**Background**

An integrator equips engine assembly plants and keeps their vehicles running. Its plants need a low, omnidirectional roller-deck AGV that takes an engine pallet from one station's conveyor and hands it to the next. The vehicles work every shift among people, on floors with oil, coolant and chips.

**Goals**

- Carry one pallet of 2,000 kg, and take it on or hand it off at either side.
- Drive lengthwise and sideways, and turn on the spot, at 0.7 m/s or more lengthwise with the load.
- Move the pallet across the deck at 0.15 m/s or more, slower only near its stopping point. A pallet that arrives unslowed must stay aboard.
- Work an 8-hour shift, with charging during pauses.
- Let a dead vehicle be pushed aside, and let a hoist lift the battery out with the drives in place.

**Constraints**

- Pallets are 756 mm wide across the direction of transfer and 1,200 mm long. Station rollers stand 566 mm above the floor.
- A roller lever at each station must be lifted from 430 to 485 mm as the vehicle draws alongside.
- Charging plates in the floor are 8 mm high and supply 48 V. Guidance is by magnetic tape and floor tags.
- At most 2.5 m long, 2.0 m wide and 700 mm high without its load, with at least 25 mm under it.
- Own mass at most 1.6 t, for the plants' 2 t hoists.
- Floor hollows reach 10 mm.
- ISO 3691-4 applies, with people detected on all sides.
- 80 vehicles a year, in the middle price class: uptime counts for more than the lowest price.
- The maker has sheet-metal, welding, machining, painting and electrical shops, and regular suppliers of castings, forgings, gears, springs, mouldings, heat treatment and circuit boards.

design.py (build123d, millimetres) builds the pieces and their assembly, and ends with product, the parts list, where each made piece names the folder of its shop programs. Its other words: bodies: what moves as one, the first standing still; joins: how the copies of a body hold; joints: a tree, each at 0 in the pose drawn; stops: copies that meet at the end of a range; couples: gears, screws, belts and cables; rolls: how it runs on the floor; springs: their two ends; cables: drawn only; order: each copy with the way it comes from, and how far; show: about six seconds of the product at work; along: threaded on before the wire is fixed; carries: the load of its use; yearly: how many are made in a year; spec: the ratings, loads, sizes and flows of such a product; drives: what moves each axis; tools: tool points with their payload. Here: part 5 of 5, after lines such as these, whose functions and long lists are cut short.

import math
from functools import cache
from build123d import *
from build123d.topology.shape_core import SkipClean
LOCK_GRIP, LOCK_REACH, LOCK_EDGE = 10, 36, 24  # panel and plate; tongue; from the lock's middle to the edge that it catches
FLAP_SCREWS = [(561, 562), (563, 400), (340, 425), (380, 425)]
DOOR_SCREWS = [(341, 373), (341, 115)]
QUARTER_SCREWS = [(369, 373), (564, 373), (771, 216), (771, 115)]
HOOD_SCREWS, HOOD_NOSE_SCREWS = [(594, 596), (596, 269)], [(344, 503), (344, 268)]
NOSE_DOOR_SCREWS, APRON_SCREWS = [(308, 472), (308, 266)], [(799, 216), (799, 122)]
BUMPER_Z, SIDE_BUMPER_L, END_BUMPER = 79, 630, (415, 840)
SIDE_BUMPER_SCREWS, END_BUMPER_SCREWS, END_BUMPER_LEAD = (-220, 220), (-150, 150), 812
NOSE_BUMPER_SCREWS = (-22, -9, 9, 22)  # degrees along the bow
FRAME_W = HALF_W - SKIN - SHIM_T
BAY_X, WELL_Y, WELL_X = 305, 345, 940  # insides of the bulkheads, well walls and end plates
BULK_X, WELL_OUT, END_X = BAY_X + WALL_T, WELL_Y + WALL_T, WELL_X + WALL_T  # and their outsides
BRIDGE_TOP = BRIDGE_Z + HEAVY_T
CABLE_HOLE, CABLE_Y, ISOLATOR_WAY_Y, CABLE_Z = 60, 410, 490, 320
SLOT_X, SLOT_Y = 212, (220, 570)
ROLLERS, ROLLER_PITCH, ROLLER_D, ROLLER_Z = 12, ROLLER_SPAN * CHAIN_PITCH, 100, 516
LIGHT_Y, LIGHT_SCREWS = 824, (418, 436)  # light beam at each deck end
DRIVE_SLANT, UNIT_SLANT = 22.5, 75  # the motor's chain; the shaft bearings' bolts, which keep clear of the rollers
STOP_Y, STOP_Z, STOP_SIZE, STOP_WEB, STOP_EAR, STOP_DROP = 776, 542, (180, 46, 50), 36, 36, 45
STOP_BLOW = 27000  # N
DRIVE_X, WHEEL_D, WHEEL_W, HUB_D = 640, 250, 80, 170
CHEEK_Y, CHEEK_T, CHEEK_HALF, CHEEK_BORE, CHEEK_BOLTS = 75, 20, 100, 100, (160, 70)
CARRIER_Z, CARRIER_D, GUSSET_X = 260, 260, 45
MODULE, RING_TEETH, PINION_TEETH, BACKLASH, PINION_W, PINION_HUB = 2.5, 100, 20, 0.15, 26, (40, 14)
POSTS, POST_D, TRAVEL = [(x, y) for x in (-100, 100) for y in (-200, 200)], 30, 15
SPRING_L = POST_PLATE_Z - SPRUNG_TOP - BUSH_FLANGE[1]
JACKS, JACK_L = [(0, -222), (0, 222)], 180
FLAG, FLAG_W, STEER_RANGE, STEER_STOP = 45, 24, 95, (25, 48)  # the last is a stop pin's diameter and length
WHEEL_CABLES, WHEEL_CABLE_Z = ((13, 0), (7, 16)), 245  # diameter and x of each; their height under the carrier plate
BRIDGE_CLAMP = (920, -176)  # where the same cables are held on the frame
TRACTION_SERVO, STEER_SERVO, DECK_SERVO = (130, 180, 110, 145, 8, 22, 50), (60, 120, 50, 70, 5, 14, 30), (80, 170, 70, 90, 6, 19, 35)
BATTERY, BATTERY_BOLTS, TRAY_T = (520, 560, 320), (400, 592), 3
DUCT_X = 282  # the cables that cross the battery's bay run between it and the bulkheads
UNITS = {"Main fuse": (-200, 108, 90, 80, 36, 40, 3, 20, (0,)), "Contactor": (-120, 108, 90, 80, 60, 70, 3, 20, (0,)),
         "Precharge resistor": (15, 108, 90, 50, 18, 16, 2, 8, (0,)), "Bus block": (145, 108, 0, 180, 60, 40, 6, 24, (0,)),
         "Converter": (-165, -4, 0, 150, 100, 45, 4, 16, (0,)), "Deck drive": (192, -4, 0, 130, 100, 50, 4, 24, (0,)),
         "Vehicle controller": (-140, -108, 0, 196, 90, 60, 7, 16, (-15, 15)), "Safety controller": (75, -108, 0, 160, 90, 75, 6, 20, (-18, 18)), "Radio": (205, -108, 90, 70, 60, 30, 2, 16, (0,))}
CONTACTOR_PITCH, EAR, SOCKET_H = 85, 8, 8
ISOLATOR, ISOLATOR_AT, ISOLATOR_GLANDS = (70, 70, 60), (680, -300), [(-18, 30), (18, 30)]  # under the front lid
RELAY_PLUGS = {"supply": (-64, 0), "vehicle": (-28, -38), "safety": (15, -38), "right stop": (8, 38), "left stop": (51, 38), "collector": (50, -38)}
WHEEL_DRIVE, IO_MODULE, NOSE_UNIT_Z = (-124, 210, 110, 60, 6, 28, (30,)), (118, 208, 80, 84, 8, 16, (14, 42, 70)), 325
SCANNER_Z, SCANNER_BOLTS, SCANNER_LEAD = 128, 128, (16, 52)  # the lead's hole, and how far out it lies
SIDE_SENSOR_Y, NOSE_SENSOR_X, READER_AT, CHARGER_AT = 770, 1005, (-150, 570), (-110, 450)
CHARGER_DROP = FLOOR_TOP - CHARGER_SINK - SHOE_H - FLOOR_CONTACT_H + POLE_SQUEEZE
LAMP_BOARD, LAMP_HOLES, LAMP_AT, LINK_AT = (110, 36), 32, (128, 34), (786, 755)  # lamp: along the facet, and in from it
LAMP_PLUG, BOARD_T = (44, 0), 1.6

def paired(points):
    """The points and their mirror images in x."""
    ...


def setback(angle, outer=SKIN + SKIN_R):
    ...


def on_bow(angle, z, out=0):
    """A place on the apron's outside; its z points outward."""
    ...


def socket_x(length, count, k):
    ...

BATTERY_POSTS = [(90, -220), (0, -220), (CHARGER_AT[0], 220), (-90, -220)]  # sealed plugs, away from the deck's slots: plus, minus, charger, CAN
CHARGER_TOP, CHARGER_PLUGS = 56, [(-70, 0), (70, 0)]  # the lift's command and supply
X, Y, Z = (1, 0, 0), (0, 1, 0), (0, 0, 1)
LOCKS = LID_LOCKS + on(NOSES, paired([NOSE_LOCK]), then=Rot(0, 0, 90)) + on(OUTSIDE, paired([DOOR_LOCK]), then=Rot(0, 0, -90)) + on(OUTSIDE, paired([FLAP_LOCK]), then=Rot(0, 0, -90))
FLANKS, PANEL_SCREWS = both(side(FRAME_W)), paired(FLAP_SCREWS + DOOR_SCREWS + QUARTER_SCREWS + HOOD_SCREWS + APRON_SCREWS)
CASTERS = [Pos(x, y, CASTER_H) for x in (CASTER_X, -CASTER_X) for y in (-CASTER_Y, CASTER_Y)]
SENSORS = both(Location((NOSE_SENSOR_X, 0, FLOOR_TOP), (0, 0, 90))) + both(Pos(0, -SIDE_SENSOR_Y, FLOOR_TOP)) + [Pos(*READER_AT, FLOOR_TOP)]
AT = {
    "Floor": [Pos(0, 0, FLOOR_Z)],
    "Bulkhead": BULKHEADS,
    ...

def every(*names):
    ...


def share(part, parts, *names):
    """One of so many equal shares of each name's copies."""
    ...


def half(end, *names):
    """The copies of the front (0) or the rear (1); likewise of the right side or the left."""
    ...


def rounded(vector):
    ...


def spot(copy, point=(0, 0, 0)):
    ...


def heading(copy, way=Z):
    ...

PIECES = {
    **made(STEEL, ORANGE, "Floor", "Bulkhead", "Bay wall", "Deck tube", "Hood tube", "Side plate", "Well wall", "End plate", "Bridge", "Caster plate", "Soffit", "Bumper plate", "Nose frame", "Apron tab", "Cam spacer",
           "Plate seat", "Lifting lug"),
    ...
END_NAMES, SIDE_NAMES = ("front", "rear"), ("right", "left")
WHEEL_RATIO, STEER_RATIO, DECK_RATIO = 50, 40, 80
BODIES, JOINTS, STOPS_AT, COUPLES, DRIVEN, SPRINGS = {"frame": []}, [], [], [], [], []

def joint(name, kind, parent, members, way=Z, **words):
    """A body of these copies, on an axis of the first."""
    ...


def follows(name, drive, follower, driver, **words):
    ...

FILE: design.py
for e, end in enumerate(END_NAMES):
    n = e + 1
    joint(f"{end} suspension", "slide", "frame", half(e, "Sprung plate", "Steering hub", "Slewing inner ring", "Inner ring screw", "Steering reducer case", "Steering reducer screw", "Steering servo",
                                                      "Steering servo screw", "Encoder case", "Encoder screw", "Limit switch", "Limit switch nut", "Steering stop", "Steering stop screw", "Jack screw",
                                                      "Guide bush", "Bush liner", "Wiper", "Bush nut"), range=[-TRAVEL, TRAVEL], holds_by="load")
    joint(f"{end} steering", "hinge", f"{end} suspension", half(e, "Carrier plate", "Carrier cheek", "Gusset", "Cable clamp", "Cable clamp screw", "Gear dowel", "Ring gear", "Slewing outer ring", "Outer ring screw", "Wheel reducer case",
                                                                "Wheel reducer screw", "Traction servo", "Traction servo screw"), range=[-STEER_RANGE, STEER_RANGE])
    joint(f"{end} wheel", "hinge", f"{end} steering", half(e, "Wheel hub", "Tyre", "Wheel screw", "Wheel reducer output"))
    joint(f"{end} wheel rotor", "hinge", f"{end} steering", half(e, "Traction servo rotor", "Wheel reducer input"))
    joint(f"{end} pinion", "hinge", f"{end} suspension", half(e, "Steering pinion", "Steering pinion screw", "Steering key", "Steering reducer output"))
    joint(f"{end} steering rotor", "hinge", f"{end} suspension", half(e, "Steering servo rotor", "Steering reducer input"), (0, 0, -1))
    joint(f"{end} encoder", "hinge", f"{end} suspension", half(e, "Encoder pinion", "Encoder pinion screw", "Encoder shaft"))
    follows(f"{end} wheel rotor", f"{end} wheel", f"Wheel reducer input-{n}", f"Wheel reducer output-{n}", ratio=WHEEL_RATIO, unit=True)
    follows(f"{end} pinion", f"{end} steering", f"Steering pinion-{n}", f"Ring gear-{n}", ratio=-RING_TEETH / PINION_TEETH)
    follows(f"{end} encoder", f"{end} steering", f"Encoder pinion-{n}", f"Ring gear-{n}", ratio=-RING_TEETH / PINION_TEETH)
    follows(f"{end} steering rotor", f"{end} pinion", f"Steering reducer input-{n}", f"Steering reducer output-{n}", ratio=STEER_RATIO, unit=True)
    DRIVEN += [{"joint": f"{end} wheel", "by": half(e, "Traction servo", "Traction servo rotor"), "rated": 215, "peak": 480, "speed": 360, "brake": True},
               {"joint": f"{end} steering", "by": half(e, "Steering servo", "Steering servo rotor"), "rated": 220, "peak": 600, "speed": 60}]
    bush, washer = half(e, "Guide bush")[0], half(e, "Post washer")[0]
    STOPS_AT += [{"joint": f"{end} suspension", "at": TRAVEL, "between": [bush, f"Post plate-{n}"]}, {"joint": f"{end} suspension", "at": -TRAVEL, "between": [bush, washer]}]
    SPRINGS += [{"copy": copy, "from": [f"{end} suspension", spot(copy)], "to": ["frame", spot(copy, (0, 0, SPRING_L))]} for copy in half(e, "Spring")]

for k in range(len(CASTERS)):
    joint(f"caster {k + 1} swivel", "hinge", "frame", share(k, 4, "Caster fork"))
for k, wheel in enumerate(every("Caster wheel")):
    joint(f"caster wheel {k + 1}", "hinge", f"caster {k // 2 + 1} swivel", [wheel])

joint("deck", "hinge", "frame", every("Deck reducer output", "Motor key", "Motor sprocket", "Motor sprocket screw"))
joint("deck rotor", "hinge", "frame", every("Deck servo rotor", "Deck reducer input"))
joint("cross shaft", "hinge", "frame", every("Cross shaft", "Shaft key", "Long key", "Shaft sprocket", "Input sprocket", "Shaft sprocket screw", "Shaft bearing ring", "Shaft bearing screw"), X)
follows("deck rotor", "deck", "Deck reducer input-1", "Deck reducer output-1", ratio=DECK_RATIO, unit=True)
follows("cross shaft", "deck", "Input sprocket-1", "Motor sprocket-1", belt="Motor chain-1")
DRIVEN += [{"joint": "deck", "by": every("Deck servo", "Deck servo rotor"), "rated": 172, "peak": 400, "speed": 225, "brake": True}]
for k in range(2 * ROLLERS):
    joint(f"roller {k + 1}", "hinge", "frame", share(k, 2 * ROLLERS, "Roller", "Roller bearing outer", "End bearing outer"))
follows(f"roller {ROLLERS}", "cross shaft", f"Roller-{ROLLERS}", "Shaft sprocket-2", belt="Drive chain-1")
follows(f"roller {ROLLERS + 1}", "cross shaft", f"Roller-{ROLLERS + 1}", "Shaft sprocket-1", belt="Drive chain-2")
for k in range(ROLLERS - 1, 0, -1):
    follows(f"roller {k}", f"roller {k + 1}", f"Roller-{k}", f"Roller-{k + 1}", belt=f"Roller chain-{k}")
for k in range(ROLLERS + 2, 2 * ROLLERS + 1):
    follows(f"roller {k}", f"roller {k - 1}", f"Roller-{k}", f"Roller-{k - 1}", belt=f"Roller chain-{k - 2}")

for s, flank in enumerate(SIDE_NAMES):
    joint(f"{flank} stop", "slide", "frame", half(s, "Stop block", "Stop buffer", "Stop rod", "Stop pin", "Actuator rod"), range=[-STOP_DROP, 0])
    STOPS_AT += [{"joint": f"{flank} stop", "at": end, "between": half(s, "Actuator rod", "Actuator case")} for end in (-STOP_DROP, 0)]
    DRIVEN += [{"joint": f"{flank} stop", "by": half(s, "Actuator case", "Actuator rod"), "rated": 300, "peak": 300, "speed": 30, "brake": True}]

joint("collector", "slide", "frame", every("Charger ram", "Charger shoe"), range=[-CHARGER_DROP, 0])
STOPS_AT += [{"joint": "collector", "at": end, "between": ["Charger ram-1", "Charger block-1"]} for end in (-CHARGER_DROP, 0)]
DRIVEN += [{"joint": "collector", "by": ["Charger block-1", "Charger ram-1"], "rated": 150, "peak": 150, "speed": 20, "brake": True}]

LID_LOCK = [[share(2 * e + k, len(LOCKS), "Lock body", "Lock nut", "Lock tongue") for k in (0, 1)] for e in (0, 1)]
LID_PARTS = [["Front lid-1", *every("Push button")[4:], *every("Panel nut")[4:6]],
             ["Rear lid-1", *every("Console", "Console cheek", "Sounder", "Pendant socket", "Key switch"), *every("Panel nut")[6:], *share(2, 3, "Display", "Display screen", "Display screw")]]
for e, end in enumerate(END_NAMES):
    latches = [f"{end} lid lock {k + 1}" for k in (0, 1)]
    joint(f"{end} lid", "hinge", "frame", half(e, "Hinge moving leaf", "Lid stud", "Lid stud nut") + LID_PARTS[e] + [c for lock in LID_LOCK[e] for c in lock[:2]], (0, -1, 0),
          range=[0, 180], after={name: 90 for name in latches}, holds_by=[half(e, "Hinge fixed leaf")[0], half(e, "Hinge moving leaf")[0]])
    STOPS_AT += [{"joint": f"{end} lid", "at": 180, "between": [LID_PARTS[e][0], f"Hood top-{e + 1}"]}]  # open, it lies past centre; on the way, 10 N m of friction holds its 7
    for name, (body, _, tongue) in zip(latches, LID_LOCK[e]):
        joint(name, "hinge", f"{end} lid", [tongue], range=[0, 90], holds_by=[body, tongue])


# ---------------------------------------------------------------- joins
def join(how, names, others):
    return [[a, b, how] for a, b in zip(names, others, strict=True)]


def join_each(how, name, other):
    """Every copy of the name to the copy of the other that carries it; both are counted in the same order."""
    return [[copy, carrier, how] for k, carrier in enumerate(every(other)) for copy in share(k, len(AT[other]), name)]


# Every screw in the drive units, casters, conveyor and load stops is set with thread locker; the jack screws have a locking patch.
JOINS = [
    *join_each("weld", "Bulkhead", "Floor"), *join_each("weld", "Bay wall", "Floor"), *join_each("weld", "Side plate", "Floor"), *join_each("weld", "Deck tube", "Bay wall"),
    *[[plate, bulkhead, "weld"] for plate in every("Side plate", "Bay wall", "Deck tube", "Stop tube") for bulkhead in every("Bulkhead")],
    *[j for name in ("Well wall", "Bridge", "Caster plate") for j in join_each("weld", name, "Bulkhead")],
    *[j for name in ("Well wall", "Bridge", "Soffit", "Bumper plate") for j in join_each("weld", name, "End plate")],
    *[j for name in ("Bridge", "Caster plate", "Soffit", "Bumper plate") for j in join_each("weld", "Well wall", name)],
    *join("weld", every("Caster plate"), ["Side plate-1", "Side plate-2", "Side plate-2", "Side plate-1"]),
    *[[plate, wing, "weld"] for plate in every("Side plate") for wing in every("Soffit", "Bumper plate")],
    *join_each("weld", "Plate seat", "Bridge"), *join_each("weld", "Lifting lug", "Bridge"),
    *join_each("glue", "Panel shim", "Side plate"), *join_each("glue", "Pan shim", "Bulkhead"),
    *join_each("weld", "Hood tube", "Hood top"), *join_each("weld", "Nose frame", "Soffit"), *join_each("weld", "Apron tab", "Soffit"),
    *join_each("weld", "Right corner cover", "Hood top"), *join_each("weld", "Left corner cover", "Hood top"), *join_each("press", "Hood stud", "Hood top"),
    *join("glue", every("Corner window"), [f"{hand} corner cover-{n}" for n in (1, 2) for hand in ("Right", "Left")]),
    *[[stud, LID_PARTS[e][0], "press"] for e in (0, 1) for stud in half(e, "Lid stud")],
    *join_each("weld", "Console", "Rear lid"), *join_each("weld", "Console cheek", "Rear lid"), *join_each("weld", "Console cheek", "Console"),
    *join_each("weld", "Ledge", "Apron"), *join_each("weld", "Recess wall", "Ledge"), *join_each("glue", "Rating plate", "Side door"),
    *join_each("weld", "Guide angle", "Roller beam"), *join_each("weld", "Beam foot", "Roller beam"),
    *join_each("press", "Roller bearing outer", "Roller"), *join_each("press", "End bearing outer", "Roller"),
    *join_each("press", "Stop rod", "Stop block"), *join_each("press", "Stop pin", "Stop block"), *join_each("glue", "Stop buffer", "Stop block"),
    *join_each("press", "Stop guide", "Stop tube"), *join_each("press", "Upper stop bush", "Stop guide"), *join_each("press", "Lower stop bush", "Stop guide"),
    *join_each("weld", "Carrier cheek", "Carrier plate"), *join_each("weld", "Gusset", "Carrier plate"), *join_each("weld", "Gusset", "Carrier cheek"),
    *join_each("press", "Gear dowel", "Carrier plate"), *join_each("press", "Tyre", "Wheel hub"), *join_each("press", "Bush liner", "Guide bush"), *join_each("press", "Wiper", "Guide bush"),
    *join_each("glue", "Display screen", "Display"), *join_each("clamp", "Edge trim", "Bay wall"),
    *join("press", every("Standoff"), [bracket for bracket in every("Lamp bracket") for _ in (0, 1)] + ["Control plate-1"] * 4),
]


# ---------------------------------------------------------------- order of assembly
DOWNWARD = (0, 0, -1)


def put(names, travel, way=Z):
    """Each copy comes in from this direction of its own."""
    ways = {}
    for copy in names:
        ways.setdefault(tuple(heading(copy, way)), []).append(copy)
    return [{"put": alike, "from": list(direction), "travel": travel} for direction, alike in ways.items()]


def bring(names, direction, travel):
    return [{"put": names, "from": list(direction), "travel": travel}]


def thread_in(names, *moves):
    """Copies whose way in has corners; the moves lead from their place outward."""
    return [{"put": names, "path": [list(move) for move in moves]}]


def bench(name, first, steps, **way):
    """A group that is built aside on its first piece or unit, and then brought in."""
    return [{"group": name, "steps": [{"put": first}, *steps]}, {"put": [f"@{name}"], **way}]


def coming(direction, travel):
    return {"from": list(direction), "travel": travel}


def outward(e, x=0, y=0, z=0):
    """A move of the front or right side, or the same for the rear or left."""
    return [x * (1 - 2 * e), y * (1 - 2 * e), z]


def past_stop_tube(s):
    """The way out of a side bay from under its stop tube."""
    return [outward(s, y=130), [0, 0, 550]]


def fit_locks(numbers, tongues=True):
    parts = lambda name: [f"{name}-{k + 1}" for k in numbers]
    return put(parts("Lock body"), 20) + put(parts("Lock nut"), 20) + (put(parts("Lock tongue"), 25, DOWNWARD) if tongues else [])


def fit_display(k):
    return put(share(k, 3, "Display", "Display screen"), 40) + put(share(k, 3, "Display screw"), 15)


def fit_servo(parts, motor):
    return put(parts(f"{motor} servo", f"{motor} servo rotor"), 60, DOWNWARD) + put(parts(f"{motor} servo screw"), 30)


def drive_well(e):
    parts = lambda *names: half(e, *names)
    return (bring(parts("Well wall"), outward(e, x=1), 20) + put(parts("End plate"), 20)
            + bench(f"{END_NAMES[e]} bridge", parts("Bridge"), bring(parts("Plate seat"), DOWNWARD, 20) + bring(parts("Lifting lug"), Z, 20), **coming(Z, 150))
            + put(parts("Caster plate"), 650, X))


def post_plate(e):
    """It is shimmed until it lies on all four washers without rocking, and only then bolted down."""
    parts = lambda *names: half(e, *names)
    return (put(parts("Seat shim"), 30) + put(parts("Cone washer"), 30) + put(parts("Ball washer"), 30)
            + bench(f"{END_NAMES[e]} post plate", parts("Post plate"), put(parts("Guide post"), 180) + put(parts("Post screw"), 30), **coming(Z, 280)) + put(parts("Post plate screw"), 50))


def drive_unit(e):
    """A lift table raises it onto the posts until the springs touch. The jack screws draw it the rest of the way, and hold it while the end bolts go in."""
    parts, end = lambda *names: half(e, *names), END_NAMES[e]
    reducer = lambda gear: parts(f"{gear} reducer case", f"{gear} reducer input", f"{gear} reducer output")
    pinion_on = lambda gear: put(parts(f"{gear} pinion"), 50, DOWNWARD) + put(parts(f"{gear} pinion screw"), 25)
    sprung = (put(parts("Guide bush"), 35) + put(parts("Bush nut"), 20) + put(parts("Bush liner"), 25) + put(parts("Wiper"), 10)
              + put(parts("Steering stop"), 10, DOWNWARD) + put(parts("Steering stop screw"), 35)
              + bench(f"{end} steering gear", reducer("Steering"), put(parts("Steering key"), 10) + pinion_on("Steering"), **coming(Z, 60))
              + put(parts("Steering reducer screw"), 120) + fit_servo(parts, "Steering")
              + bench(f"{end} encoder", parts("Encoder case", "Encoder shaft"), pinion_on("Encoder"), **coming(Z, 60)) + put(parts("Encoder screw"), 60)
              + put(parts("Limit switch"), 60) + put(parts("Limit switch nut"), 45))
    steps = (bring(parts("Carrier cheek"), DOWNWARD, 20) + bring(parts("Gusset"), DOWNWARD, 20) + put(parts("Cable clamp"), 15, DOWNWARD) + put(parts("Cable clamp screw"), 45)
             + put(parts("Gear dowel"), 20) + put(parts("Ring gear"), 20)
             + put(parts("Slewing outer ring", "Slewing inner ring"), 30) + put(parts("Outer ring screw"), 45) + put(parts("Steering hub"), 20)
             + put(reducer("Wheel"), 110, DOWNWARD) + put(parts("Wheel reducer screw"), 40)
             + bench(f"{end} wheel", parts("Wheel hub"), put(parts("Tyre"), WHEEL_W + 5), **coming(outward(e, y=-1), 150)) + put(parts("Wheel screw"), 45) + fit_servo(parts, "Traction")
             + bench(f"{end} sprung plate", parts("Sprung plate"), sprung, **coming(Z, 50)) + put(parts("Inner ring screw"), 45) + put(parts("Spring"), 100))
    return (bench(f"{end} drive unit", parts("Carrier plate"), steps, **coming(DOWNWARD, 550))
            + put(parts("Jack screw"), JACK_L) + put(parts("Post washer"), 15) + put(parts("Post end bolt"), 30)
            + put(parts("Bridge clamp"), 15, DOWNWARD) + put(parts("Bridge clamp screw"), 45))


def roller_rail(e):
    parts = lambda *names: half(e, *names)
    rollers = []
    for k in range(e * ROLLERS, (e + 1) * ROLLERS):
        bearing = lambda name: share(k, 2 * ROLLERS, f"{name} bearing inner", f"{name} bearing outer")
        rollers += bench(f"roller unit {k + 1}", [f"Roller-{k + 1}"], put(bearing("End"), 25, DOWNWARD) + put(bearing("Roller"), 25), **coming(outward(e, x=-1), 130))
    steps = (bring(parts("Guide angle"), Z, 20) + bring(parts("Beam foot"), DOWNWARD, 20) + put(parts("Stub axle"), 100) + put(parts("Axle washer"), 30) + put(parts("Axle nut"), 30)
             + put(parts("Axle spacer"), 150, DOWNWARD) + rollers + put(parts("Circlip"), 15)
             + [{"put": parts("Roller chain"), "in_place": "wound"}]  # each chain is laid round its sprockets and closed by its connecting link
             + bring(parts("Light switch", "Reflector"), outward(e, x=-1), 50) + put(parts("Light screw"), 20)
             + bring(parts("Chain guard"), Z, 150) + put(parts("Long rail", "Short rail"), 20) + put(parts("Rail screw", "Rail end screw"), 30))
    return bench(f"{END_NAMES[e]} roller rail", parts("Roller beam"), steps, **coming(Z, 200)) + put(parts("Foot screw"), 35)


def load_stop(s):
    parts, flank = lambda *names: half(s, *names), SIDE_NAMES[s]
    fitted = put(parts("Stop rod"), 30, DOWNWARD) + put(parts("Stop buffer"), 10, Y)
    guides = [step for k in (2 * s + 1, 2 * s + 2) for step in bench(f"stop guide {k}", [f"Stop guide-{k}"], put([f"Upper stop bush-{k}", f"Lower stop bush-{k}"], 35), **coming(Z, 170))]
    return (guides + bench(f"{flank} stop block", parts("Stop block"), fitted, **coming(Z, 170))
            + thread_in(parts("Actuator case", "Actuator rod"), (0, 0, -135), *past_stop_tube(s)) + thread_in(parts("Stop pin"), outward(s, y=45), (0, 0, 80))
            + thread_in(parts("Actuator bracket"), *past_stop_tube(s)) + thread_in(parts("Actuator bracket screw"), *past_stop_tube(s))
            + thread_in(parts("Actuator screw"), outward(s, x=-130), *past_stop_tube(s)))


def drip_pan(s):
    parts = lambda *names: half(s, *names)
    return bench(f"{SIDE_NAMES[s]} pan", parts("Drip pan"), put(parts("Pallet sensor"), 60) + put(parts("Pallet sensor nut"), 55), **coming(Z, 160))


def floor_sensor(k, sensor, *path):
    parts = lambda *names: share(k, len(SENSORS), *names)
    steps = put([sensor], 15, DOWNWARD) + put(parts("Sensor screw"), 15)
    return bench(f"floor sensor {k + 1}", parts("Sensor plate"), steps, path=list(path)) + thread_in(parts("Sensor plate screw"), *path)


def flank_scanner(s):
    parts = lambda *names: half(s, *names)
    steps = put(parts("Flank scanner", "Flank scanner head"), 20, Y) + put(parts("Flank scanner screw"), 15)
    return bench(f"{SIDE_NAMES[s]} scanner", parts("Flank bracket"), steps, path=[[0, 0, 40], *past_stop_tube(s)]) + thread_in(parts("Flank bracket screw"), (0, 0, 20), *past_stop_tube(s))


def lamp(k, board):
    pair = lambda name: every(name)[2 * k:2 * k + 2]
    return bench(f"window unit {k + 1}", [f"Lamp bracket-{k + 1}"], put(pair("Standoff"), 15) + put([board], 15) + put(pair("Board screw"), 25), **coming(Z, 50)) + put(pair("Lamp bracket screw"), 15)


def panel_screws(s, points):
    """The side's screws at these points and their mirror images."""
    return put([copy for copy, p in zip(half(s, "Panel screw"), PANEL_SCREWS) if p in paired(points)], 15)


def nose_screws(e, points):
    everywhere = paired(NOSE_DOOR_SCREWS + HOOD_NOSE_SCREWS)
    return put([f"Nose screw-{e * len(everywhere) + k + 1}" for k, p in enumerate(everywhere) if p in paired(points)], 15)


def apron(e):
    parts = lambda *names: half(e, *names)
    steps = bring(parts("Ledge"), outward(e, x=-1), 20) + bring(parts("Recess wall"), Z, 20) + put(parts("Nose bumper"), 20, X) + put(parts("Nose bumper screw"), 15)
    return (put(parts("Scanner pocket"), 150) + put(parts("Scanner grommet"), 10, DOWNWARD) + put(parts("Scanner", "Scanner head"), 150, X) + put(parts("Scanner screw"), 150)
            + bench(f"{END_NAMES[e]} apron", parts("Apron"), steps, **coming(outward(e, x=1), 350)))


def side_skin(s):
    parts, flank, hook = lambda *names: half(s, *names), SIDE_NAMES[s], LOCK_REACH - LOCK_EDGE + 1
    return (bring(parts("Quarter panel"), outward(s, y=-1), 20)
            + bench(f"{flank} door", parts("Side door"), fit_display(s) + put(parts("Rating plate"), 10) + fit_locks((8 + 2 * s, 9 + 2 * s)), path=[[0, 0, hook], outward(s, y=-60)])
            + bench(f"{flank} flap", parts("Side flap"), fit_locks((12 + 2 * s, 13 + 2 * s)), path=[[0, 0, hook], outward(s, y=-60)])
            + panel_screws(s, FLAP_SCREWS + DOOR_SCREWS + QUARTER_SCREWS + APRON_SCREWS) + put(parts("Cam spacer"), 20) + put(parts("Docking cam"), 20) + put(parts("Cam screw"), 55))


def hood(e):
    parts, end = lambda *names: half(e, *names), END_NAMES[e]
    buttons, nuts = every("Push button"), every("Panel nut")
    fittings = [put(buttons[4:], 40) + put(nuts[4:6], 40),
                bring(every("Console cheek"), DOWNWARD, 20) + bring(every("Console"), DOWNWARD, 20) + fit_display(2) + put(every("Sounder", "Pendant socket", "Key switch"), 40) + put(nuts[6:], 40)]
    lid = put(parts("Lid stud"), 15, DOWNWARD) + fittings[e] + fit_locks((2 * e, 2 * e + 1), False)
    steps = (bring(parts("Hood tube"), DOWNWARD, 20) + bring(parts("Right corner cover"), outward(e, y=-1, z=-1), 20) + bring(parts("Left corner cover"), outward(e, y=1, z=-1), 20) + put(parts("Hood stud"), 15, DOWNWARD)
             + put(parts("Corner window"), 20, (-1, 0, -1)) + put(parts("Stop button disc"), 10) + put(parts("Stop button body", "Stop button head"), 25) + put(parts("Stop button nut"), 20)
             + put(parts("Stop button contacts"), 15, DOWNWARD) + put(buttons[2 * e:2 * e + 2], 40) + put(nuts[2 * e:2 * e + 2], 40)
             + put(parts("Hinge fixed leaf", "Hinge moving leaf"), 20, DOWNWARD) + put(parts("Hood stud nut"), 15)
             + bench(f"{end} lid", LID_PARTS[e][:1], lid, **coming(Z, 130)) + put(parts("Lid stud nut"), 15))
    return (bench(f"{end} hood", parts("Hood top"), steps, **coming(Z, 400)) + nose_screws(e, HOOD_NOSE_SCREWS)
            + thread_in([lock[2] for lock in LID_LOCK[e]], outward(e, x=-18, z=-18), (0, 0, -200), outward(e, x=150))
            + bench(f"{end} nose door", parts("Nose door"), fit_locks((4 + 2 * e, 5 + 2 * e)), path=[[0, 0, LOCK_EDGE - LOCK_REACH - 1], outward(e, x=60)]) + nose_screws(e, NOSE_DOOR_SCREWS))


ORDER = [
    {"put": every("Floor")}, *bring(every("Bulkhead"), Z, 20), *bring(every("Bay wall"), Z, 520), *bring(every("Deck tube", "Stop tube"), Z, 60),
    *drive_well(0), *drive_well(1),
    *put(every("Side plate"), 20), *put(every("Soffit"), 250, X), *put(every("Bumper plate"), 200, X), *bring(every("Nose frame"), Z, 20), *put(every("Apron tab"), 100),
    *put(every("Grommet"), 20), *put(every("Edge trim"), 20), *put(every("Panel shim"), 10),
    *post_plate(0), *post_plate(1), *drive_unit(0), *drive_unit(1),
    *bring(every("Caster top", "Caster fork", "Caster wheel"), DOWNWARD, 220), *put(every("Caster screw"), 250),
    *bring(half(0, "Ballast plate"), Z, 400), *bring(half(1, "Ballast plate"), Z, 400), *put(every("Ballast screw"), 60),
    *put(every("Side bumper", "End bumper"), 20, (0, -1, 0)), *put(every("Side bumper screw")[4:], 20),
    *[step for s in (0, 1) for step in thread_in(every("Side bumper screw")[2 * s:2 * s + 2], *past_stop_tube(s))],
    *[step for e in (0, 1) for step in floor_sensor(e, f"Guide sensor-{e + 1}", [0, 0, 30], outward(e, x=130))],
    *[step for s in (0, 1) for step in floor_sensor(2 + s, f"Guide sensor-{s + 3}", [0, 0, 40], *past_stop_tube(s))],
    *floor_sensor(4, "Tag reader-1", [0, 0, 550]), *flank_scanner(0), *flank_scanner(1),
    *put(every("Charger block", "Charger ram", "Charger shoe"), 550), *put(every("Charger screw"), 25),
    *load_stop(1),
    *put(every("Shaft bearing housing", "Shaft bearing ring"), 50),
    *put(every("Shaft bearing bolt"), 60), *[step for e in (0, 1) for step in thread_in(half(e, "Shaft bearing nut"), outward(e, x=-70), (0, 0, 300))],
    *put(every("Cross shaft"), 800, X),
    *[step for e in (0, 1) for step in thread_in(half(e, "Shaft bearing screw"), (0, *polar(15, UNIT_SLANT)), outward(e, x=-70), (0, 0, 300))],
    *put(every("Shaft key", "Long key"), 15), *put(every("Input sprocket"), 110), *put(every("Shaft sprocket"), 40, DOWNWARD),
    *put(every("Shaft sprocket screw"), 20),
    *bench("deck motor", every("Motor plate"), put(every("Deck reducer case", "Deck reducer input", "Deck reducer output"), 65, DOWNWARD) + put(every("Deck reducer screw"), 25) + put(every("Motor key"), 10)
           + put(every("Motor sprocket"), 70, DOWNWARD) + put(every("Motor sprocket screw"), 25) + fit_servo(every, "Deck"), path=[[-60, 0, 0], [0, 0, 320]]),
    *[step for name in ("Motor plate washer", "Motor plate screw") for step in thread_in(every(name), (-400, 0, 0), (0, 0, 350))],
    *roller_rail(0), *roller_rail(1), {"put": every("Drive chain", "Motor chain"), "in_place": "wound"},
    *put(every("Buffer"), 15),
    *bench("control plate", every("Control plate"), put(every("Standoff")[-4:], 15) + put(every(*UNITS), 30) + put(every("Unit screw"), 15) + put(every("Relay board"), 15) + put(every("Board screw")[-4:], 15), **coming(Z, 550)),
    *put(every("Control plate screw"), 15),
    *load_stop(0),
    *put(every("Battery tray"), 550), *put(every("Battery"), 550), *put(every("Battery washer"), 10), *put(every("Battery screw"), 25),
    *put(every("Pan shim"), 10), *drip_pan(0), *drip_pan(1), *put(every("Pan screw"), 20), *put(every("Isolator"), 20), *put(every("Isolator screw"), 20),
    *[step for e in (0, 1) for step in thread_in(half(e, "IO module"), outward(e, y=-50), (0, 0, 350)) + bring(half(e, "Wheel drive"), Z, 350)], *put(every("Nose unit screw"), 20),
    *[step for k, board in enumerate(every("Lamp board", "Data link", "Antenna")) for step in lamp(k, board)],
    *apron(0), *apron(1), *put(every("Nose screw")[-4:], 15), *side_skin(0), *side_skin(1),
    *put(every("Tread plate"), 100), *put(every("Tread screw"), 20),
    *hood(0), *hood(1), *panel_screws(0, HOOD_SCREWS), *panel_screws(1, HOOD_SCREWS),
]

# ---------------------------------------------------------------- cables
CABLE_BEND = 3.4  # diameters


def cable(d, *route, end=0, finish="black rubber"):
    """A cable through corners, each of them rounded. A body's name holds for the corners after it, and a "sag" only aims its neighbours;
    end 1 turns a route of the front to the rear."""
    body, bodies, points = "frame", [], []
    for item in route:
        if isinstance(item, str):
            body = item if item in ("frame", "sag") else f"{END_NAMES[end]} {item}"
        else:
            bodies.append(body)
            points.append(Vector(*item).rotate(Axis.Z, 180 * end))
    ways = [(b - a).normalized() for a, b in zip(points, points[1:])]
    through = [[bodies[0], points[0], ways[0]]]
    for body, corner, before, after in zip(bodies[1:], points[1:], ways, ways[1:]):
        back = setback(before.get_angle(after), CABLE_BEND * d)
        through += [[body, corner - before * back, before], [body, corner + after * back, after]] if back > 0.1 else [[body, corner, after]]
    through.append([bodies[-1], points[-1], ways[-1]])
    return {"d": d, "finish": finish, "through": [[body, rounded(point), rounded(way)] for body, point, way in through if body != "sag"]}


def rise(point, z):
    """A terminal, and the corner straight above it."""
    return [point, (point[0], point[1], z)]


def drop(point, z):
    return rise(point, z)[::-1]


def arrive(copy, point, way, run):
    """The last corner before a terminal that faces this way on its piece, and the terminal."""
    return [spot(copy, Vector(point) + Vector(way) * run), spot(copy, point)]


def jumper(d, a, b, z, **words):
    return cable(d, *rise(a, z), *drop(b, z), **words)


def socket(name, k, number=1):
    length, _, high, count, _, rows = UNITS[name][3:]
    return spot(f"{name}-{number}", (socket_x(length, count, k // len(rows)), rows[k % len(rows)], high + SOCKET_H))


def nose_socket(name, unit, k, row):
    _, length, wide, _, count, _, rows = unit
    return spot(f"{name}-1", (socket_x(length, count, k), wide / 2 + SOCKET_H, rows[row]))


def drive_socket(k):
    return nose_socket("Wheel drive", WHEEL_DRIVE, k, 0)


def io_socket(row, k):
    return nose_socket("IO module", IO_MODULE, k, row)


def relay_plug(name):
    return spot("Relay board-1", (*RELAY_PLUGS[name], BOARD_T))


def battery_post(k):
    return spot("Battery-1", (*BATTERY_POSTS[k], BATTERY[2] + 12))


def servo_socket(name, servo, k, run):
    """k: 0 for power and brake, 1 for the encoder."""
    return arrive(f"{name}-1", (0, servo[0] / 2 + SOCKET_H, -(0.45, 0.72)[k] * servo[1]), Y, run)


def sensor_plug(copy):
    return spot(copy, (0, 0, SOCKET_H))


def barrel_plug(copy):
    return spot(copy, (0, 0, 70 + SOCKET_H))

def bay_cables():
    vehicle, safety, bus, deck = [lambda k, name=name: socket(name, k) for name in ("Vehicle controller", "Safety controller", "Bus block", "Deck drive")]
    red, orange, grey = [{"finish": f"{colour} rubber"} for colour in ("red", "orange", "grey")]
    across = lambda start, way, z: [*rise(start, z), (way * DUCT_X, -405, z), (way * DUCT_X, 405, z)]  # beside the battery, which lifts out past them
    edge = lambda way: [(110, way * 815, BUMPER_Z + 12), (0, way * 822, BUMPER_Z), (0, way * FRAME_W, BUMPER_Z)]
    collector = lambda x, y: spot("Charger block-1", (x, y, CHARGER_TOP + SOCKET_H))

    def to_isolator(k):
        x, y, z = spot("Isolator-1", (ISOLATOR_GLANDS[k][0], -ISOLATOR[1] / 2 - SOCKET_H, ISOLATOR_GLANDS[k][1]))
        lane = 10 - 20 * k - ISOLATOR_WAY_Y
        return [(BAY_X - 40, lane, CABLE_Z), (x, lane, CABLE_Z), (x, lane, z), (x, y, z)]

    return [
        cable(12, *rise(battery_post(0), 435), (140, -400, 435), *to_isolator(0), **red),
        cable(12, *rise(socket("Main fuse", 2), 270), (-100, -500, CABLE_Z), *to_isolator(1), **red),
        jumper(12, socket("Main fuse", 1), socket("Contactor", 2), 235, **red),
        jumper(12, socket("Contactor", 0), socket("Contactor", 2, 2), 210, **red),
        jumper(12, socket("Contactor", 0, 2), bus(0), 210, **red),
        *[cable(4, *rise(socket("Precharge resistor", k), lug[2]), lug, **red) for k in (0, 1) for lug in [tuple(Vector(*socket("Contactor", 2 * k, 2)) + (10, 0, -SOCKET_H / 2))]],
        jumper(12, battery_post(1), bus(3), 455),
        jumper(18, collector(0, 0), battery_post(2), 455, **orange),
        jumper(5, socket("Main fuse", 0), socket("Converter", 1), 170, **red),
        jumper(4, safety(8), socket("Converter", 3), 225, **grey),
        cable(5, *rise(bus(2), 250), (60, -545, 250), *drop(socket("Converter", 0), 250)),
        jumper(11, bus(5), deck(3), 190),
        cable(10, *rise(socket("Converter", 2), 195), (-97, -535, 195), *drop(relay_plug("supply"), 195)),
        jumper(8, relay_plug("vehicle"), vehicle(13), 190, **grey),
        jumper(7, relay_plug("safety"), safety(1), 195, **grey),
        jumper(5, safety(2), socket("Contactor", 1), 262, **grey),
        jumper(5, safety(3), socket("Contactor", 1, 2), 235, **grey),
        jumper(6, vehicle(12), safety(0), 195, **grey),
        cable(6, *rise(vehicle(4), 215), (-120, -715, 215), (150, -715, 215), *drop(socket("Radio", 0), 215), **grey),
        cable(6, *rise(safety(6), 200), (170, -684, 200), *drop(deck(2), 200), **grey),
        jumper(6, vehicle(11), battery_post(3), 455, **grey),
        cable(11, *across(deck(1), 1, 400), *servo_socket("Deck servo", DECK_SERVO, 0, 85), **orange),
        cable(7, *across(deck(0), 1, 420), *servo_socket("Deck servo", DECK_SERVO, 1, 70), finish="green rubber"),
        cable(6, *rise(relay_plug("right stop"), 360), *arrive("Actuator case-1", (0, 20, 33), Y, 60)),
        cable(6, *across(relay_plug("left stop"), -1, 445), (-250, 640, 353), *arrive("Actuator case-2", (0, 20, 33), Y, 116)),
        cable(4, *rise(vehicle(6), 378), *arrive("Actuator case-1", (0, 16, 58), Y, 40), **grey),
        cable(4, *across(vehicle(7), -1, 405), (-200, 620, 378), *arrive("Actuator case-2", (0, 16, 58), Y, 60), **grey),
        cable(5, *across(relay_plug("collector"), -1, 435), *drop(collector(*CHARGER_PLUGS[1]), 300)),
        cable(5, *across(vehicle(10), -1, 425), *drop(collector(*CHARGER_PLUGS[0]), 300), **grey),
        cable(4, *rise(vehicle(8), 460), (SLOT_X - 60, -SLOT_Y[1], 445), *drop(barrel_plug("Pallet sensor-1"), 445), **grey),
        cable(4, *across(vehicle(9), -1, 415), *drop(barrel_plug("Pallet sensor-2"), 415), **grey),
        cable(5, *rise(socket("Radio", 1), 345), (-200, -ISOLATOR_WAY_Y, CABLE_Z), (-700, -ISOLATOR_WAY_Y, CABLE_Z), (-LINK_AT[0], -680, 440), *arrive("Antenna-1", (0, 17, 5), Y, 37)),
        cable(6, *rise(vehicle(2), 240), *arrive("Display-1", (-60, 0, -30), DOWNWARD, 50), **grey),
        cable(6, *across(vehicle(5), -1, 395), (-260, 620, 300), *arrive("Display-2", (60, 0, -30), DOWNWARD, 50), **grey),
        cable(6, *rise(vehicle(0), 180), (-170, -SIDE_SENSOR_Y, 180), (-130, -SIDE_SENSOR_Y, 110), *drop(sensor_plug("Guide sensor-3"), 110), **grey),
        cable(6, *across(vehicle(1), -1, 375), (-270, 620, 200), (-80, 720, 110), *drop(sensor_plug("Guide sensor-4"), 110), **grey),
        cable(6, *across(vehicle(3), -1, 385), *drop(sensor_plug("Tag reader-1"), 250), **grey),
        cable(5, *rise(safety(4), 190), (110, -790, 190), *edge(-1)),
        cable(5, *across(safety(5), 1, 440), (150, 430, 440), (100, 430, 250), *edge(1)),
        jumper(6, safety(10), spot("Flank scanner-1", (0, 0, -SOCKET_H)), 210, **grey),
        cable(6, *across(safety(11), -1, 455), (-270, 640, 250), *drop(spot("Flank scanner-2", (0, 0, -SOCKET_H)), 210), **grey),
    ]


def trunk(d, start, e, lane, enter, climb, high, goal, **words):
    """From the control plate through a bulkhead's grommet, over the caster plate and down into a nose unit."""
    way, y, z = 1 - 2 * e, lane - CABLE_Y, CABLE_Z - lane
    x, goal_y, goal_z = goal
    return cable(d, *rise(start, 285 + 3 * lane), (way * enter, y, z), (way * climb, y, z), (way * climb, y, high), *drop((way * x, way * goal_y, goal_z), high), **words)


def end_cables(e):
    turned, orange, green, grey = {"end": e}, *[{"end": e, "finish": f"{colour} rubber"} for colour in ("orange", "green", "grey")]
    wall = END_X + 8
    aside = lambda row, k, z, y: [*rise(io_socket(row, k), z), (io_socket(row, k)[0], y, z)]
    under = lambda row, k, z, y, low: [*(aside(row, k, z, -240) if y < 0 else rise(io_socket(row, k), z)), (wall, y, z), (wall, y, low)]  # through the soffit's notch
    (power_d, power_x), (signal_d, signal_x) = WHEEL_CABLES
    held, loop = BRIDGE_TOP + CARRIER_Z - WHEEL_CABLE_Z, 575

    def to_wheel(k, x):
        """0.65 m hang free between the two clamps: they take the suspension's travel, and twist by 150 degrees a metre at full lock."""
        y = BRIDGE_CLAMP[1] + x
        return [drive_socket(k), (drive_socket(k)[0], drive_socket(k)[1], held), *[(BRIDGE_CLAMP[0] + 24, y, held)] * (x > 0), (840, y, held),
                "suspension", (750 + x, y + 40, loop), (DRIVE_X + x, 0, loop), "steering", (DRIVE_X + x, 0, 317), (DRIVE_X + x, CHEEK_Y - CHEEK_T / 2, WHEEL_CABLE_Z)]

    to_edge = lambda way: [(wall, way * 500, BUMPER_Z), *[(END_BUMPER_LEAD, way * y, BUMPER_Z) for y in (815, FRAME_W)]]
    lead = on_bow(NOSE_BUMPER_SCREWS[1] + 2, BUMPER_Z)
    limit = lambda k: ["suspension", *drop(barrel_plug(f"Limit switch-{k + 1}"), 385)]
    cables = [
        cable(7, *rise(io_socket(0, 0), 430), *drop(drive_socket(5), 430), **grey),
        cable(power_d, *to_wheel(1, power_x), *servo_socket("Traction servo", TRACTION_SERVO, 0, 47), **orange),
        cable(signal_d, *to_wheel(2, signal_x), (DRIVE_X + signal_x, 180, WHEEL_CABLE_Z), *servo_socket("Traction servo", TRACTION_SERVO, 1, 47), **green),
        cable(9, *rise(drive_socket(4), 470), (800, 30, 475), "suspension", *servo_socket("Steering servo", STEER_SERVO, 0, 50), **orange),
        cable(7, *rise(drive_socket(3), 480), (800, 10, 492), "suspension", *servo_socket("Steering servo", STEER_SERVO, 1, 50), **green),
        cable(6, *rise(io_socket(0, 1), 460), (800, -100, 466), "suspension", *drop(spot("Encoder case-1", (0, 0, -52 - SOCKET_H)), 480), **grey),
        cable(5, *rise(io_socket(0, 2), 470), (860, 55, 470), (860, 55, 385), *limit(1), **turned),
        cable(5, *rise(io_socket(0, 3), 470), (830, 82, 470), (830, 82, 385), (740, 82, 385), *limit(0), **turned),
        cable(8, *under(0, 7, 405, 265, SCANNER_Z), *arrive("Scanner-1", (SCANNER_LEAD[1], 50, 0), Y, 120), **grey),
        cable(6, *under(0, 6, 420, 290, 86), (NOSE_SENSOR_X, 170, 86), *drop(sensor_plug("Guide sensor-1"), 86), **grey),
        cable(5, *under(1, 7, 405, 315, BUMPER_Z), *to_edge(1), **turned),
        cable(5, *aside(1, 6, 420, 400), *arrive("Lamp board-2", (*LAMP_PLUG, 0), DOWNWARD, 70), **grey),
        cable(7, *aside(1, 4, 450, 400), *arrive("Stop button contacts-2", (5, 0, -47), DOWNWARD, 45), **turned),
        cable(5, *under(2, 0, 410, -275, BUMPER_Z), tuple((lead * Pos(0, 0, -40)).position), tuple(lead.position), **turned),
        cable(5, *under(2, 1, 420, -315, BUMPER_Z), *to_edge(-1), **turned),
        cable(5, *aside(2, 3, 440, -400), *arrive("Lamp board-1", (*LAMP_PLUG, 0), DOWNWARD, 70), **grey),
        cable(5, *aside(2, 4, 450, -400), (850, -700, 440), *arrive("Data link-1", (0, 17, 7), Y, 37), **grey),
        cable(7, *aside(2, 5, 460, -400), *arrive("Stop button contacts-1", (5, 0, -47), DOWNWARD, 45), **turned),
        cable(4, *aside(2, 6, 470, -400), (700, -600, 570), (520, -780, 570), (490, -LIGHT_Y, 604), *drop(spot("Light switch-1"), 604), **turned),
        *[cable(4, *arrive(f"Stop button contacts-{k}", (-5, 0, -47), DOWNWARD, 20)[::-1], *arrive(f"Push button-{k}", (0, 0, -32), DOWNWARD, 35), **turned) for k in (1, 2)],
    ]
    # A lid's lead sags 300 along the hinge in a spiral wrap, so that it twists as the lid opens
    to_lid = [*rise(io_socket(0, 5), 475), (880, 265, 475), (640, 265, 490), (590, 345, 510), (590, 345, 605), "sag", (605, 190, 545), "lid", (622, 20, 608), (720, 20, 608)]
    if e == 0:
        return cables + [cable(6, *to_lid, (900, 60, 595), *arrive("Push button-5", (4, 0, -32), DOWNWARD, 30), **grey),
                         cable(4, "lid", *arrive("Push button-5", (-4, 0, -32), DOWNWARD, 18)[::-1], *arrive("Push button-6", (0, 0, -32), DOWNWARD, 18))]
    seen = lambda points: [(-x, -y, z) for x, y, z in points]
    display = lambda x, y: seen(arrive("Display-3", (x, y, -30), DOWNWARD, 24))
    return cables + [cable(8, *to_lid, (780, 20, 560), *seen(arrive("Display-3", (0, 50, -30), DOWNWARD, 30)), **grey),
                     *[cable(5, "lid", *display(*at)[::-1], *seen(arrive(copy, (0, 0, -32), DOWNWARD, 22)), **turned)
                       for at, copy in (((70, 0), "Sounder-1"), ((-70, 0), "Pendant socket-1"), ((70, 50), "Key switch-1"))]]


CABLES = [*bay_cables(), *end_cables(0), *end_cables(1),
          trunk(16, socket("Bus block", 4), 0, 9, 290, 925, 490, drive_socket(0), finish="orange rubber"),
          trunk(16, socket("Bus block", 1), 1, 9, 200, 870, 505, drive_socket(0), finish="orange rubber"),
          trunk(12, socket("Safety controller", 9), 0, -9, 260, 870, 505, io_socket(0, 4), finish="grey rubber"),
          trunk(12, socket("Safety controller", 7), 1, -9, 260, 925, 485, io_socket(0, 4), finish="grey rubber")]

PAYLOAD = 2000  # kg
product = {
    "name": "Omnidirectional roller-deck AGV",
    "yearly": 80,
    "pieces": PIECES,
    "bodies": BODIES,
    "joins": JOINS,
    "joints": JOINTS,
    "stops": STOPS_AT,
    "couples": COUPLES,
    "springs": SPRINGS,
    "drives": DRIVEN,
    # With both wheels steered it rolls in any direction, and turns on the spot
    "rolls": {"along": list(X), "wheels": [[f"{end} wheel", f"Tyre-{e + 1}"] for e, end in enumerate(END_NAMES)] + [[f"caster wheel {k + 1}", copy] for k, copy in enumerate(every("Caster wheel"))]},
    # The pallet lies on both rows of rollers, and loads both beams
    "tools": [{"on": "Roller beam-1", "at": [0, 0, ROLLER_Z + ROLLER_D / 2], "payload_kg": PAYLOAD}],
    "carries": [{"on": [copy for e in (0, 1) for copy in half(e, "Roller")[2:-2]], "newtons": round(9.81 * PAYLOAD)}],
    # 48 V, 150 A: battery with its own fuse > isolator under the front lid > 150 A fuse > two contactors in series > fused bus block (35 mm2, d 12).
    #   The first contactor closes alone, and the drives charge through the resistor across the second (d 4). The floor collector is live only while it charges (d 18).
    #   Bus block > each wheel drive (80 A fuse, 2 x 16 mm2, d 16, 49 A rated) and the deck drive (40 A fuse, 2 x 6 mm2, d 11, 20 A rated).
    # 24 V, 12 A: 20 A converter, on the 15 A branch ahead of the contactors (d 5) > relay board (d 10) > vehicle controller (d 8) and safety controller (d 7).
    #   The console's key switch (d 5) turns the converter, and so the vehicle, on and off; its two cores run through the lid's lead and the trunk to the converter's remote input (d 4).
    #   Each nose's I/O box takes 24 V, CAN and the safe channels by one trunk (d 12) from the safety controller, and passes them on to its wheel drive (d 7).
    # Traction servo and its brake: wheel drive, axis 1 and brake output (d 13); its safety encoder (d 7). Both pass down the steering axis.
    # Steering servo: wheel drive, axis 2 (d 9); its encoder (d 7). Absolute safety encoder of the steering (d 6) and two limit switches (d 5): I/O box.
    # Deck servo and its brake: deck drive (d 11); its encoder (d 7). CAN and the safe stop reach that drive from the safety controller (d 6).
    # 24 V, 5 A, safe: relay board > the safety controller's two force-guided contacts in series > back to the board (d 7).
    #   Stop actuators, 2 A: reversing relays on that rail (d 6), switched by the vehicle controller, which reads their end signals (d 4) and travels only with both up.
    #   Collector's lift, 1 A: that rail (d 5); command and end signals: vehicle controller (d 5).
    # Four stop buttons (d 7), two nose scanners (d 8), nose and end edges (d 5): I/O box, wired through to the safety controller. Side edges (d 5) and two flank scanners (d 6): safety controller.
    #   A scanner's outer field slows the vehicle. Its inner field calls safe stop 1 over the safe channels: the drives brake at 0.5 m/s2 (112 N m and 0.9 kN a tyre, of the 1.1 kN of grip left in oily hollows)
    #   with the steering powered, and feed the battery. Only at rest do the brakes close and the torque go off. The contactors stay in, and it drives on 2 s after the field is clear.
    #   A stop button or an edge calls the same ramp and opens the safe 24 V at once; at rest, or after 1.8 s at the latest, both contactors drop (coils, d 5), until a reset (stop category 1).
    #   The brakes close on turning wheels only if the supply fails or a drive leaves its monitored ramp.
    # The safety controller picks the scanners' fields and the drives' safely limited speed by the steering angle. All four scan under the 200 mm of the lying test piece of ISO 3691-4.
    #   With 0.1 s to respond, it stops from 0.79 m/s lengthwise in 700 mm, inside a field of 1050, and from 0.3 m/s sideways in 120 mm, inside a field of 300 along the whole flank.
    #   Where a station fills that field, it allows 0.05 m/s, and stops in 8 mm, inside the edges' 17.
    # Pallet sensors (d 4): vehicle controller. They tell a loaded deck from an empty one, and slow it to 0.03 m/s for the last 150 mm. The deck backs off 10 mm before a stop is lowered.
    # Nose guide sensors, light switches, lamp boards, data links and lid fittings: I/O box. Each reset button hangs on its stop button's cable.
    # Side guide sensors, tag reader, side displays, radio and battery CAN: vehicle controller (d 6). The radio's antenna (d 5) stands behind a rear window.
    # There is no fan: the finned units cool on their plates. Fixed cables are tied in bundles; the ties aren't drawn
    "cables": CABLES,
    "order": ORDER,
    "show": [{"move": {"roll": 900}, "seconds": 1.6},
             {"move": {"front steering": 90, "rear steering": 90, "left stop": -STOP_DROP}, "seconds": 1.5},
             {"move": {"deck": 360}, "light": True, "seconds": 1.6, "steady": True},
             {"move": {"deck": 348}, "seconds": 0.3},
             {"move": {"left stop": 0, "right stop": -STOP_DROP}, "seconds": 1.5},
             {"move": {"deck": 708}, "seconds": 1.6, "steady": True},
             {"move": {"right stop": 0, "front steering": 0, "rear steering": 0, "collector": -CHARGER_DROP}, "seconds": 1.5}],
    "spec": {"grams": 1580000, "volts": 48, "run_hours": 8,
             "loads": [{"on": "Stop block-1", "newtons": STOP_BLOW, "way": [0, -1, 0], "at": [0, STOP_WEB / 2 - STOP_Y, (ROLLER_Z + ROLLER_D / 2 + STOP_Z + STOP_SIZE[2]) / 2]}]},
}
